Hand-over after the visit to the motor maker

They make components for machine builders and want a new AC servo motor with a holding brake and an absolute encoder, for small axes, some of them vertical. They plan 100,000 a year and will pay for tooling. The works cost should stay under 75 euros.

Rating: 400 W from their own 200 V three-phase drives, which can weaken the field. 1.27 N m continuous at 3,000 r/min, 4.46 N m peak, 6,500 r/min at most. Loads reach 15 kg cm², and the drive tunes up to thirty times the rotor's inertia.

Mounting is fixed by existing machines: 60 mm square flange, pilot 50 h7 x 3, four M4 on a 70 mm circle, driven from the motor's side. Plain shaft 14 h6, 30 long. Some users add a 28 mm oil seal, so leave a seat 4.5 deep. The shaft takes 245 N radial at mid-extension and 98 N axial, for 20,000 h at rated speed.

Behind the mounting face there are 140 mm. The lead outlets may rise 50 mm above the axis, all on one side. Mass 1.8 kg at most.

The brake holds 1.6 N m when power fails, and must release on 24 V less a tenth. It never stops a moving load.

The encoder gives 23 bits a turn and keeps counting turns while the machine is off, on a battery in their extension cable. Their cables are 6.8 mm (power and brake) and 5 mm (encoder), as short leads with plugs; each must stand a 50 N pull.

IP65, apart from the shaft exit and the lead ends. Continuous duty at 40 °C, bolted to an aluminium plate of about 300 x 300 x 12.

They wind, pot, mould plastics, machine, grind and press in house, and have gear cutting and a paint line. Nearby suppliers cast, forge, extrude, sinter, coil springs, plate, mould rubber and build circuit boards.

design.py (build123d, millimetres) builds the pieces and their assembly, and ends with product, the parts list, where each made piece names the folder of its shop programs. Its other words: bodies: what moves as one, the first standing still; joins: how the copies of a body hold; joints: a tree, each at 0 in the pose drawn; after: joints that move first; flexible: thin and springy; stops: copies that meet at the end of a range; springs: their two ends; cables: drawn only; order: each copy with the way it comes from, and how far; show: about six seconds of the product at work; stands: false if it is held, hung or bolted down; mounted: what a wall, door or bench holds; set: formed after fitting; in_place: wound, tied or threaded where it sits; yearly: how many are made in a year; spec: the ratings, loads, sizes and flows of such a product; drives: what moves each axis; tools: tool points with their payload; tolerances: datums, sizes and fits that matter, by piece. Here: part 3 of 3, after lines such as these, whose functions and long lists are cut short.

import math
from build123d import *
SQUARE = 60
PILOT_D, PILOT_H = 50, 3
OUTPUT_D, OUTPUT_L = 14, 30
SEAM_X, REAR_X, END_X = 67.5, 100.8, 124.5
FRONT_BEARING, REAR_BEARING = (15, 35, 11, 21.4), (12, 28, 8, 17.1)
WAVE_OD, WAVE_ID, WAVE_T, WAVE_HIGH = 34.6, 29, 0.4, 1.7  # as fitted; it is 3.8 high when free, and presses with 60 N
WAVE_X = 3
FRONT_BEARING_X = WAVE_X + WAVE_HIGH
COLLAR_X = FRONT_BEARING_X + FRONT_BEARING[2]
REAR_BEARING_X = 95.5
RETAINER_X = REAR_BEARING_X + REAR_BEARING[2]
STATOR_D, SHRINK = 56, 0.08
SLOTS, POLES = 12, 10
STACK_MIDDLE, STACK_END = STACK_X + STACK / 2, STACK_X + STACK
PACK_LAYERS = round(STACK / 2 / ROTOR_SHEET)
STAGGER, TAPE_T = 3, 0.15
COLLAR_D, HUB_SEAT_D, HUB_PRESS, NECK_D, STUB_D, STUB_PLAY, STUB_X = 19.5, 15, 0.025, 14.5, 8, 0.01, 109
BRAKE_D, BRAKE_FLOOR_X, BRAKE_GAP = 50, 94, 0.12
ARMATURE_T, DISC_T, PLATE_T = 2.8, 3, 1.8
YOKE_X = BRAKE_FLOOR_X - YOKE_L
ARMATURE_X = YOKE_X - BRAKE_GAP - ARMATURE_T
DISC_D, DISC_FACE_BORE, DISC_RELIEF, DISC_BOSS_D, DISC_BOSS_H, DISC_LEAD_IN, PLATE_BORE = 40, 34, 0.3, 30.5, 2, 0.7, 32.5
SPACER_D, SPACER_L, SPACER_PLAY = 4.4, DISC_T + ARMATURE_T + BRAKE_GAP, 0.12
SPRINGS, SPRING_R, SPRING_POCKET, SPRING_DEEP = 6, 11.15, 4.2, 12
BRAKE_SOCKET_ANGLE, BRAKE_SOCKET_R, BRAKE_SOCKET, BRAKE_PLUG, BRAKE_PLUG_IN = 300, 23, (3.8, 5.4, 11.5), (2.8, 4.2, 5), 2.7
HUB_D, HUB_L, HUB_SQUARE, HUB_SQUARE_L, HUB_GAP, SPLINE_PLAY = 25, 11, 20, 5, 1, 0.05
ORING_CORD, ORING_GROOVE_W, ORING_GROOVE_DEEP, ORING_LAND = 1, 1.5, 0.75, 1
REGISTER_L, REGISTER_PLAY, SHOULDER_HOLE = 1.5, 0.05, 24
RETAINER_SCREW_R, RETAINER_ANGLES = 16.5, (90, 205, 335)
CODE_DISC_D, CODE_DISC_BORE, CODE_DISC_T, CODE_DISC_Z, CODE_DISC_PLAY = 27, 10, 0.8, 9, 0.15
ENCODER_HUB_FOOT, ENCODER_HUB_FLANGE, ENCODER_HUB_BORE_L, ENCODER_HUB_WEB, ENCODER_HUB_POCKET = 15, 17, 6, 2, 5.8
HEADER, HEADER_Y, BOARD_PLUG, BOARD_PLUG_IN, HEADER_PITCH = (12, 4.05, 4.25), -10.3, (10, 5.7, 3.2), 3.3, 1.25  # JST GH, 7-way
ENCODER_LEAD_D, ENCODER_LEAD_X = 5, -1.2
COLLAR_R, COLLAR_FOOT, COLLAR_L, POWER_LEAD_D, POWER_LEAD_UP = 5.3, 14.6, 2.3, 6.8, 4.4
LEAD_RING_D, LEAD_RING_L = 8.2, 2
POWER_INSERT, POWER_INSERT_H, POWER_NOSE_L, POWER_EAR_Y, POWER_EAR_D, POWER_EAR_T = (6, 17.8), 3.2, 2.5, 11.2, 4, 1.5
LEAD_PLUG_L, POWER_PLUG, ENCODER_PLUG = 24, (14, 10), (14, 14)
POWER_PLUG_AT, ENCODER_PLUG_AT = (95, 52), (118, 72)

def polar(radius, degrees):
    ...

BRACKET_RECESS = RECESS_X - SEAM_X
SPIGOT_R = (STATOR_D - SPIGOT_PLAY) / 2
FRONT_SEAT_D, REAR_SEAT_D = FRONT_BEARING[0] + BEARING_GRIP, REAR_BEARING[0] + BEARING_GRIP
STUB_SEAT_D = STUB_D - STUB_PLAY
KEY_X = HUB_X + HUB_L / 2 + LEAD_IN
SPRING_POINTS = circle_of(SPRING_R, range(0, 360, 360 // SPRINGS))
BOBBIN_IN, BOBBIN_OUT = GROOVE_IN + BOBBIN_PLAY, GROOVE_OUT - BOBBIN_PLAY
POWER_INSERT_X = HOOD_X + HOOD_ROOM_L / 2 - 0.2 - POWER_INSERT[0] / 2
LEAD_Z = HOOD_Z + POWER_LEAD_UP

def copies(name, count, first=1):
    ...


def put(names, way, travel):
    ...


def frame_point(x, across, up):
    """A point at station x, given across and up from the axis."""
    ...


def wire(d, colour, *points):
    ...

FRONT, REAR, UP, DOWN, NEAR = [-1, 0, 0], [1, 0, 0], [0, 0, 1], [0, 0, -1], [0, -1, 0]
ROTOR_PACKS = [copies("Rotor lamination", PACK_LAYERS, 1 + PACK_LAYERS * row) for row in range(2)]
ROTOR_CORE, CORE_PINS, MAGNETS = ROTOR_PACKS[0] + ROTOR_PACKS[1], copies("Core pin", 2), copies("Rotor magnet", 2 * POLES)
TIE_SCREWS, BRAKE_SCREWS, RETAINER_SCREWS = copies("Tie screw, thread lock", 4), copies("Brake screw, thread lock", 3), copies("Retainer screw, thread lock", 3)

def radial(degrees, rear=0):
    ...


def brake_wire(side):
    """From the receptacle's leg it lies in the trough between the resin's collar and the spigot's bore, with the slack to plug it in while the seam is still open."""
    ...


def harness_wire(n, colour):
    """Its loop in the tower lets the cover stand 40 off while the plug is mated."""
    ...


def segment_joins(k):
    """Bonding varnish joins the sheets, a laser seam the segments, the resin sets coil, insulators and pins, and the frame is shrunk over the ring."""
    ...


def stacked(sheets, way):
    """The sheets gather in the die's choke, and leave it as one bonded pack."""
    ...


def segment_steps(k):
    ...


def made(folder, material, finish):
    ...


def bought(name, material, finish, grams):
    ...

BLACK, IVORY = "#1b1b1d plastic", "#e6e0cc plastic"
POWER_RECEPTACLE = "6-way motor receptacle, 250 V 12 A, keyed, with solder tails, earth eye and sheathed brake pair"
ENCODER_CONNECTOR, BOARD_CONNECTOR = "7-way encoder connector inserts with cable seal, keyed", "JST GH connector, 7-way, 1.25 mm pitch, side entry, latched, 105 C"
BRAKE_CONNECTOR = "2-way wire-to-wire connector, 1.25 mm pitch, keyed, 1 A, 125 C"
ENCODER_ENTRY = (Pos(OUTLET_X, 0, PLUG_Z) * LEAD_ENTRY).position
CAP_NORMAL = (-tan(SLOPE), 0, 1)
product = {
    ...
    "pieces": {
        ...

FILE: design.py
        "Brake bobbin": made("brake_bobbin", "PBT-GF30 V0", IVORY),
        "Brake spring": made("brake_spring", "spring steel", "steel"),
        "Brake spacer": made("brake_spacer", "free-cutting steel 11SMnPb30", "zinc steel"),
        "Brake armature": made("brake_armature", "mild steel S235", "nickel"),
        "Brake friction disc": made("friction_disc", "bakelite", "#6b5a3e plastic"),  # a phenolic brake lining with a friction of 0.4 or more
        "Brake plate": made("brake_plate", "mild steel S235", "nickel"),
        "Encoder hub": made("encoder_hub", "aluminium 6061-T6", "aluminium"),
        "Encoder holder": made("encoder_holder", "PBT-GF30", BLACK),
        "Encoder board": made("encoder_board", "FR4", "green"),
        "Encoder cover": made("encoder_cover", "PBT-GF30 V0", BLACK),
        "Cover gasket": made("cover_gasket", "foam", "black rubber"),  # both foam gaskets are closed-cell chloroprene
        "Encoder socket base": made("socket_base", "PBT-GF30 V0", BLACK),
        "Socket gasket": made("socket_gasket", "foam", "black rubber"),
        "Encoder plug body": made("plug_body", "PBT-GF30 V0", BLACK),
        "Encoder plug cap": made("plug_cap", "PBT-GF30 V0", BLACK),
        "Power hood": made("power_hood", "PBT-GF30 V0", "#404043 plastic"),
        "Power seal": made("power_seal", "rubber NBR", "black rubber"),
        "Stator coil": bought("enamelled copper winding wire 0.44 mm, grade 1 (0.48 at most overall), class 180, 64 turns", "copper", "copper", 8.3),
        "Brake coil": bought("enamelled copper winding wire 0.212 mm, class 180, 1130 turns: brake coil 24 V 9 W", "copper", "copper", 40),
        "Stator potting": bought("heat-conducting epoxy casting resin, class 155, 0.9 W/m K", "epoxy", "#3a3a3c plastic", 32),
        "Coil pin": bought("terminal pin 0.6 x 4.5, tinned", "brass, tinned", "tinned", 0.011),
        "Stator pin": {**bought("slotted spring pin ISO 8752 1.5 x 4, heavy duty, 1.58 kN", "spring steel", "oiled spring steel", 0.03), "flexible": True},
        "Core pin": {**bought("slotted spring pin ISO 8752 3 x 24, heavy duty, 6.32 kN", "spring steel", "oiled spring steel", 0.796), "flexible": True},
        "Rotor magnet": bought("sintered neodymium loaf magnet N48SH, 17.5 x 8.8 x 2.8, coated", "neodymium magnet", "nickel", 2.8),
        "Magnet binding": bought("resin-impregnated glass banding tape 0.15 mm", "glass fibre tape", "#d9d2a8 plastic", 1.1),
        "Hub key": bought("parallel key DIN6885 A 5 x 5 x 10, steel C45", "steel C45", "bright steel", 1.7),
        "Front bearing inner ring": {"bought": "BEARING 6202"},
        "Front bearing outer ring": {"bought": "BEARING 6202"},
        "Rear bearing inner ring": {"bought": "BEARING 6001"},
        "Rear bearing outer ring": {"bought": "BEARING 6001"},
        "Wave washer": {**bought("wave spring washer for bearing 6202, 34.6 x 29 x 0.4, 60 N", "spring steel", "bright steel", 0.878), "flexible": True},
        "Spigot O-ring": {"bought": "ORING 54x1", "material": "rubber NBR"},
        "Plug O-ring": {"bought": "ORING 9x1.5", "material": "rubber NBR"},
        "Encoder disc": bought("reflective glass code disc 27 x 10 x 0.8, even track and absolute code track of 1024 marks", "glass", "chrome", 1),
        "Turn magnet": bought("ring magnet 12 x 8 x 1.5, magnetised across, neodymium SH", "neodymium magnet", "nickel", 0.7),
        "Encoder detector": bought("reflective absolute encoder chip with its own light source and interpolator, 23 bit, SPI, 3.3 V, 125 C", "epoxy", BLACK, 0.04),
        "Turn sensor": bought("magnetoresistive latch switch, SOT-23, sensing along its length, 3 mT at most, 1 kHz sampling, low power, 3.6 V, 125 C", "epoxy", BLACK, 0.01),
        "Turn counter": bought("low-power microcontroller, QFN 4 x 4, 2.4 to 5.5 V, 125 C, programmed as turn counter", "epoxy", BLACK, 0.04),
        "Board header": bought(BOARD_CONNECTOR, "PA6", IVORY, 0.3),
        "Board plug": bought(BOARD_CONNECTOR, "PA6", IVORY, 0.2),
        "Brake socket": bought(BRAKE_CONNECTOR, "PA6 V0", IVORY, 0.2),
        "Brake plug": bought(BRAKE_CONNECTOR, "PA6 V0", IVORY, 0.06),
        "Encoder connector pins": bought(ENCODER_CONNECTOR, "PBT-GF30 V0", BLACK, 0.6),
        "Encoder connector sockets": bought(ENCODER_CONNECTOR, "PBT-GF30 V0", BLACK, 0.6),
        "Power connector pins": bought(POWER_RECEPTACLE, "PBT-GF30 V0", BLACK, 2),
        "Power connector sockets": bought("6-way motor plug insert, 250 V 12 A, keyed, with crimp contacts", "PBT-GF30 V0", BLACK, 1.5),
        "Power lead plug": bought("6-way free plug, 4.2 mm pitch, keyed, 600 V 9 A, with crimp contacts", "PA6 V0", IVORY, 4),
        "Encoder lead plug": bought("9-way free plug, 4.2 mm pitch, keyed, with crimp contacts", "PA6 V0", IVORY, 5),
        "Lead ring": bought("crimp ring 8.2 x 2 for a cable of 6.8, strain relief", "brass, tinned", "tinned", 0.28),
        "Encoder lead ring": bought("crimp ring 7 x 2 for a cable of 5, strain relief", "brass, tinned", "tinned", 0.32),
        "Earth tag": bought(POWER_RECEPTACLE, "brass, tinned", "tinned", 0.1),
        "Earth lock washer": bought("spring lock washer M3, DIN 7980, square section, 3.1 x 5.6 x 1", "zinc steel", "zinc steel", 0.102),
        "Side label": bought("adhesive polyester label 33 x 14", "PET", "#dcdcdc plastic", 0.06),
        "Cover label": bought("adhesive polyester label 20 x 6", "PET", "#d0d0d0 plastic", 0.02),
        "Brass insert": {"bought": "INSERT M2x3"},
        "Tie screw, thread lock": {"bought": "ISO4762 M3x35", "finish": "blackened steel"},
        "Brake screw, thread lock": {"bought": "ISO4762 M2.5x25"},
        "Plate screw, thread lock": {"bought": "ISO7380 M2.5x16"},
        "Brake dowel": {"bought": "ISO2338 2x6"},
        "Hub screw, thread lock": {"bought": "ISO4762 M3x8"},
        "Retainer screw, thread lock": {"bought": "ISO7380 M2.5x6"},
        "Cover screw, thread lock": {"bought": "ISO7380 M2.5x8", "finish": "blackened steel"},
        "Encoder screw, thread lock": {"bought": "ISO7045 M2x18"},
        "Socket screw": {"bought": "TAPPING 2.2x6.5", "finish": "blackened steel"},
        "Plug screw, thread lock": {"bought": "ISO7045 M2x10", "finish": "blackened steel"},
        "Hood screw, thread lock": {"bought": "ISO7045 M2x10", "finish": "blackened steel"},
        "Receptacle screw, thread lock": {"bought": "ISO7045 M2x5"},
        "Earth screw": {"bought": "ISO7045 M3x6"},
    },
    "bodies": {
        "stator": ["Frame-1"],
        # the friction disc floats along the hub's square and turns with it
        "rotor": ["Shaft-1", "Balance ring-1", *ROTOR_CORE, *CORE_PINS, *MAGNETS, "Magnet binding-1", "Inertia ring-1", "Hub key-1", "Brake hub-1", "Brake friction disc-1",
                  "Front bearing inner ring-1", "Rear bearing inner ring-1", "Encoder hub-1", "Encoder disc-1", "Turn magnet-1", "Hub screw, thread lock-1"],
        "armature": ["Brake armature-1"],
    },
    "joins": [
        *[join for k in range(SLOTS) for join in segment_joins(k)],
        ["Power connector pins-1", "Connection board-1", "solder"], ["Stator potting-1", "Frame-1", "glue"], ["Stator pin-1", "Frame-1", "press"],
        *[[a, b, "glue"] for pack in ROTOR_PACKS for a, b in zip(pack, pack[1:])],
        *[[pin, pack[-1], "press"] for pin in CORE_PINS for pack in ROTOR_PACKS],
        *[[piece, "Shaft-1", "press"] for piece in ("Balance ring-1", *ROTOR_CORE, "Inertia ring-1", "Brake hub-1", "Front bearing inner ring-1", "Rear bearing inner ring-1")],
        *[[piece, sheet, "glue"] for n, piece in enumerate(MAGNETS) for sheet in ROTOR_PACKS[n // POLES][2::PACK_LAYERS // 2 - 2]],
        *[["Magnet binding-1", piece, "glue"] for piece in MAGNETS],
        ["Brake bobbin-1", "Brake yoke-1", "glue"], ["Brake coil-1", "Brake bobbin-1", "glue"], ["Brake socket-1", "Brake yoke-1", "glue"],  # potted
        ["Brake dowel-1", "Brake yoke-1", "press"],
        ["Encoder disc-1", "Encoder hub-1", "glue"],  # with the hub screwed tight, its track is centred to 0.002 on the turning shaft before the adhesive is cured
        ["Turn magnet-1", "Encoder hub-1", "glue"],
        *[[piece, "Encoder board-1", "solder"] for piece in ("Encoder detector-1", *copies("Turn sensor", 2), "Turn counter-1", "Board header-1")],
        *[[piece, "Encoder socket base-1", "press"] for piece in copies("Brass insert", 2)],  # knurled, and set in hot
        ["Encoder connector pins-1", "Encoder socket base-1", "glue"], ["Encoder connector sockets-1", "Encoder plug body-1", "glue"],  # potted, to keep water out
        ["Power connector sockets-1", "Power hood-1", "glue"],  # potted
        ["Side label-1", "Frame-1", "glue"], ["Cover label-1", "Encoder cover-1", "glue"],
    ],
    "joints": [
        {"name": "shaft", "type": "hinge", "on": "stator", "moves": "rotor", "at": frame_point(0, 0, 0), "axis": REAR, "after": {"brake": BRAKE_GAP}},
        # the brake coil pulls the armature over its gap and the springs push it back; it is no controlled axis and has no drive
        {"name": "brake", "type": "slide", "on": "stator", "moves": "armature", "at": frame_point(ARMATURE_X, 0, 0), "axis": REAR, "range": [0, BRAKE_GAP]},
    ],
    "stops": [{"joint": "brake", "at": 0, "between": ["Brake armature-1", "Brake friction disc-1"]},
              {"joint": "brake", "at": BRAKE_GAP, "between": ["Brake armature-1", "Brake yoke-1"]}],
    "springs": [{"copy": f"Brake spring-{n + 1}", "from": ["stator", frame_point(YOKE_X + SPRING_DEEP, *point)], "to": ["armature", frame_point(YOKE_X - BRAKE_GAP, *point)]}
                for n, point in enumerate(SPRING_POINTS)],
    "drives": [{"joint": "shaft", "by": ["Stator coil-1", "Rotor magnet-1"], "rated": 1.27, "peak": 4.46, "speed": 18000, "brake": True}],
    "tools": [{"on": "Shaft-1", "at": frame_point(-OUTPUT_L / 2, 0, 0), "payload_kg": 25}],
    # Supply rails, all from the servo drive, which also holds the fuses, the contactor and the stop circuit:
    #   U, V, W: 200 V three-phase from its inverter, 2.1 A rated, 10.4 A crest; power lead, the receptacle's tails, connection board, twelve coils in star
    #   PE: power lead, the receptacle's earth contact, its eye under an M3 screw on the frame
    #   brake: 24 V, 0.39 A from its brake output; power lead, the receptacle's sheathed leg, two brake wires, brake plug and socket, brake coil
    #   encoder: 5 V, 0.1 A and a 3.6 V battery pair, with RS-485 data and the shield; encoder lead, harness, encoder board, where the battery feeds turn sensors and counter
    "cables": [
        wire(POWER_LEAD_D, "#39393b rubber", ((POWER_INSERT_X - POWER_INSERT[0] / 2, 0, LEAD_Z), FRONT), ((44.5, 0, LEAD_Z), FRONT), ((29, 7.5, 65), (-1, 1.2, -0.05)),
             ((22, 25, 61), (-0.1, 1, -0.45)), ((25, 43, 44), (0.3, 0.6, -1)), ((39, 50, 17), (0.7, 0.1, -1)), ((72, POWER_PLUG_AT[1], POWER_PLUG[1] / 2), REAR),
             ((*POWER_PLUG_AT, POWER_PLUG[1] / 2), REAR)),
        wire(ENCODER_LEAD_D, "#2a2a2c rubber", (ENCODER_ENTRY, CAP_NORMAL), (ENCODER_ENTRY + Vector(CAP_NORMAL).normalized() * LEAD_RING_L, CAP_NORMAL), ((98.5, 2, 76.5), (-1, 0.3, 0.22)),
             ((84, 9, 77.5), (-1, 0.7, -0.15)), ((66.5, 27, 68.5), (-0.55, 1, -0.7)), ((61.5, 47, 46), (0.05, 0.65, -1)), ((74, 64, 18), (0.8, 0.5, -1)),
             ((106, ENCODER_PLUG_AT[1], ENCODER_PLUG[1] / 2), REAR), ((*ENCODER_PLUG_AT, ENCODER_PLUG[1] / 2), REAR)),
        *[brake_wire(side) for side in (-1, 1)],
        *[wire(0.4, "copper", *[(frame_point(YOKE_X + 3, *polar(radius, BRAKE_SOCKET_ANGLE + side)), radial(BRAKE_SOCKET_ANGLE + side))
                                for radius in (BOBBIN_OUT - 0.1, BRAKE_SOCKET_R - BRAKE_SOCKET[0] / 2)]) for side in (-3, 3)],
        *[harness_wire(n, colour) for n, colour in enumerate(("white", "black", "red", "pink", "blue", "purple", "green"))],
    ],
    "order": [
        *[segment_steps(k) for k in range(SLOTS)],
        # the ring is closed round a mandrel and welded before the board goes on
        {"group": "stator core", "steps": [{"put": ["@segment 1"]}, *[put(f"@segment {k + 1}", REAR, 50) for k in range(1, SLOTS)], put("Connection board-1", REAR, 6)]},
        {"group": "front pack", "steps": stacked(ROTOR_PACKS[0], REAR)}, {"group": "rear pack", "steps": stacked(ROTOR_PACKS[1], FRONT)},
        {"group": "rotor core", "steps": [{"put": ["@front pack"]}, put("@rear pack", REAR, 4), put(CORE_PINS, REAR, 32)]},
        {"group": "brake magnet", "steps": [{"put": ["Brake bobbin-1"]}, {"put": ["Brake coil-1"], "in_place": "wound"}, put("Brake yoke-1", REAR, 17),
                                            put("Brake socket-1", FRONT, 7), put("Brake dowel-1", REAR, 5)]},
        # the disc is centred on an arbor while the plate is screwed down; gap, torque and lifting voltage are then checked
        {"group": "brake", "steps": [
            {"put": ["@brake magnet"]}, put(copies("Brake spring", SPRINGS), FRONT, 14), put("Brake armature-1", FRONT, 8), put(copies("Brake spacer", 3), FRONT, 8),
            put("Brake friction disc-1", FRONT, 6), put("Brake plate-1", FRONT, 4), put(copies("Plate screw, thread lock", 3), FRONT, 18)]},
        {"group": "braked bracket", "steps": [{"put": ["Rear bracket-1"]}, put("@brake", FRONT, 35), put(BRAKE_SCREWS, FRONT, 38), put("Spigot O-ring-1", FRONT, 5)]},

        # the hub finds the disc in plain view, with the brake lifted by its coil; the rear bearing then holds the rotor before it meets the stator
        {"group": "rotor", "steps": [
            {"put": ["Shaft-1"]}, put("Balance ring-1", REAR, 95), put("@rotor core", REAR, 92),
            *[put(magnet, radial(360 / POLES * n + STAGGER * (n // POLES)), 3) for n, magnet in enumerate(MAGNETS)],
            put("Inertia ring-1", REAR, 56), {"put": ["Magnet binding-1"], "in_place": "wound"}, put("Hub key-1", [0, 1, 0], 8), put("Brake hub-1", REAR, 50),
            put(["Front bearing inner ring-1", "Front bearing outer ring-1"], FRONT, 48), put("@braked bracket", REAR, 48),
            put(["Rear bearing inner ring-1", "Rear bearing outer ring-1"], REAR, 16), put("Bearing retainer-1", REAR, 8), put(RETAINER_SCREWS, REAR, 12), put("Brake plug-1", FRONT, 5)]},
        {"group": "receptacle", "steps": [{"put": ["Power connector pins-1"]}, put("Earth tag-1", FRONT, 3)]},
        {"group": "reader", "steps": [{"put": ["Encoder board-1"]}, put("Encoder detector-1", FRONT, 5), put(copies("Turn sensor", 2), FRONT, 5),
                                      put("Turn counter-1", REAR, 5), put("Board header-1", REAR, 5)]},
        {"group": "encoder socket", "steps": [{"put": ["Encoder socket base-1"]}, put(copies("Brass insert", 2), UP, 5), put("Encoder connector pins-1", UP, 6), put("Socket gasket-1", DOWN, 3)]},
        # the harness's plug goes through the window ahead of the socket
        {"group": "cover", "steps": [{"put": ["Encoder cover-1"]}, put("@encoder socket", UP, 8), put(copies("Socket screw", 4), UP, 12)]},
        {"group": "encoder plug", "steps": [{"put": ["Encoder plug body-1"]}, put("Encoder connector sockets-1", DOWN, 8), put("Encoder lead ring-1", UP, 9)]},
        {"group": "power plug", "steps": [{"put": ["Power hood-1"]}, put("Power seal-1", DOWN, 12), put("Lead ring-1", DOWN, 12), put("Power connector sockets-1", DOWN, 12)]},
        # the frame is hot for the stator; the tails are soldered through its open end, and then all is potted
        {"put": ["Frame-1"]}, put("Stator pin-1", UP, 5), put("@stator core", REAR, 56), put("@receptacle", UP, 12), put(copies("Receptacle screw, thread lock", 2), UP, 8),
        put("Earth lock washer-1", UP, 4), put("Earth screw-1", UP, 9), {"put": ["Stator potting-1"], "in_place": "poured"},
        # a sleeve through the seal's seat guides the shaft in, the brake plug is mated while the seam is still 20 open, and its wires are laid round the collar
        put("Wave washer-1", REAR, 68), put("@rotor", REAR, 100), put(TIE_SCREWS, REAR, 42),
        put("Encoder holder-1", REAR, 10), put("Encoder hub-1", REAR, 16), put("Hub screw, thread lock-1", REAR, 16), put("Encoder disc-1", REAR, 8), put("Turn magnet-1", REAR, 6),
        put("@reader", REAR, 8), put(copies("Encoder screw, thread lock", 3), REAR, 22),
        put("Cover gasket-1", REAR, 24), {"put": ["Board plug-1"], "path": [[0, 0, BOARD_PLUG_IN + 0.2], [5, 0, 0]]}, put("@cover", REAR, 24), put(copies("Cover screw, thread lock", 4), REAR, 30),
        put("Plug O-ring-1", UP, 4), put("@encoder plug", UP, 9), put("Encoder plug cap-1", UP, 12), put(copies("Plug screw, thread lock", 2), UP, 16),
        put("@power plug", UP, 12), put(copies("Hood screw, thread lock", 4), UP, 16),
        put(["Power lead plug-1", "Encoder lead plug-1"], UP, 20), put(["Side label-1", "Cover label-1"], NEAR, 16),
    ],
    "show": [{"move": {"brake": BRAKE_GAP}, "seconds": 0.4}, {"move": {"shaft": 90}, "seconds": 0.6}, {"move": {"shaft": 180}, "seconds": 0.6},
             {"move": {"shaft": 1260}, "seconds": 2.2}, {"move": {"shaft": 0}, "seconds": 2}, {"move": {"brake": 0}, "seconds": 0.4}],
    "tolerances": {
        "Frame": {"general": "ISO 2768-mK", "datums": [[SQUARE / 2 - 2, 0, 0], [PILOT_D / 2, 0, -PILOT_H / 2]],
                  "features": [{"at": [PILOT_D / 2, 0, -PILOT_H / 2], "size": "h7"}, {"at": [FRONT_BEARING[1] / 2, 0, FRONT_BEARING_X + 4], "size": "H7", "position": 0.03, "ra": 0.8},
                               {"at": [STATOR_D / 2, 0, STACK_MIDDLE], "size": "H7", "position": 0.03},
                               {"at": [WAVE_ID / 2 + 1, 0, WAVE_X], "place": 0.05}, {"at": [STATOR_D / 2 + 1, 0, SEAM_X], "place": 0.05}]},  # they set the preload
        "Rear bracket": {"general": "ISO 2768-mK", "datums": [[SQUARE / 2 - 1, 0, 0], [SPIGOT_R, 0, -ORING_LAND / 2]],
                         "features": [{"at": [SPIGOT_R, 0, -ORING_LAND / 2], "size": "h7"}, {"at": [REAR_BEARING[1] / 2, 0, BRACKET_RECESS - 4], "size": "H7", "position": 0.03, "ra": 0.8},
                                      {"at": [STATOR_D / 2 - ORING_GROOVE_DEEP, 0, -ORING_LAND - ORING_GROOVE_W / 2], "size": "h9"},
                                      {"at": [SHOULDER_HOLE / 2 + 1, 0, REAR_BEARING_X - SEAM_X], "place": 0.03}, {"at": [RETAINER_SCREW_R, 0, BRACKET_RECESS], "place": 0.03}]},  # they set the nip
        "Shaft": {"general": "ISO 2768-fH", "datums": [[FRONT_BEARING[0] / 2 + 1, 0, COLLAR_X], [FRONT_SEAT_D / 2, 0, FRONT_BEARING_X + 4]],
                  "features": [{"at": [OUTPUT_D / 2, 0, -OUTPUT_L / 2], "size": "h6", "ra": 0.8}, {"at": [-(HUB_SEAT_D + HUB_PRESS) / 2, 0, KEY_X], "size": "js6"},
                               *[{"at": [seat / 2, 0, x + 4], "size": "js5", "ra": 0.4} for seat, x in ((FRONT_SEAT_D, FRONT_BEARING_X), (REAR_SEAT_D, REAR_BEARING_X))],
                               {"at": [STUB_SEAT_D / 2, 0, RETAINER_X + 2], "size": "js5", "position": 0.01}, {"at": [NECK_D / 2 - 0.5, 0, REAR_BEARING_X], "place": 0.05}]},
        "Encoder hub": {"general": "ISO 2768-fH", "datums": [[ENCODER_HUB_FOOT / 2 - 1, 0, 0], [STUB_D / 2, 0, ENCODER_HUB_BORE_L / 2]],
                        "features": [{"at": [STUB_D / 2, 0, ENCODER_HUB_BORE_L / 2], "size": "H6"}, {"at": [ENCODER_HUB_FLANGE / 2 - 1, 0, CODE_DISC_Z], "place": 0.03}]},
        "Brake hub": {"general": "ISO 2768-mK", "datums": [[0, HUB_SEAT_D / 2 + 1, 0]], "features": [{"at": [-HUB_SEAT_D / 2, 0, HUB_L / 2], "size": "JS6"}]},
        "Brake spacer": {"general": "ISO 2768-fH", "datums": [[SPACER_D / 2 - 0.4, 0, 0]], "features": [{"at": [SPACER_D / 2 - 0.4, 0, SPACER_L], "place": 0.02}]},
        **{piece: {"general": "ISO 2768-mK", "datums": [[DISC_D / 2 - 1.5, 0, 0]], "features": [{"at": [DISC_D / 2 - 1.5, 0, thick], "place": 0.02}]}  # with the spacers, they set the brake's gap
           for piece, thick in (("Brake armature", ARMATURE_T), ("Brake friction disc", DISC_T))},
    },
    "stands": False,
    "mounted": ["Frame-1"],
    "spec": {
        "grams": 1600, "volts": 200, "watts": 400, "ip": 65, "rpm": 6500, "ambient": 40,  # IP65 apart from the shaft's exit and the lead plugs
        "mates": [["Frame-1", "PCD 70"]],
        "loads": [{"on": "Shaft-1", "newtons": 245, "way": DOWN, "at": frame_point(-OUTPUT_L / 2, 0, 0)},
                  {"on": "Shaft-1", "newtons": 98, "way": REAR, "at": frame_point(-OUTPUT_L, 0, 0)}, {"joint": "shaft", "newton_metres": 4.46}],
    },
}
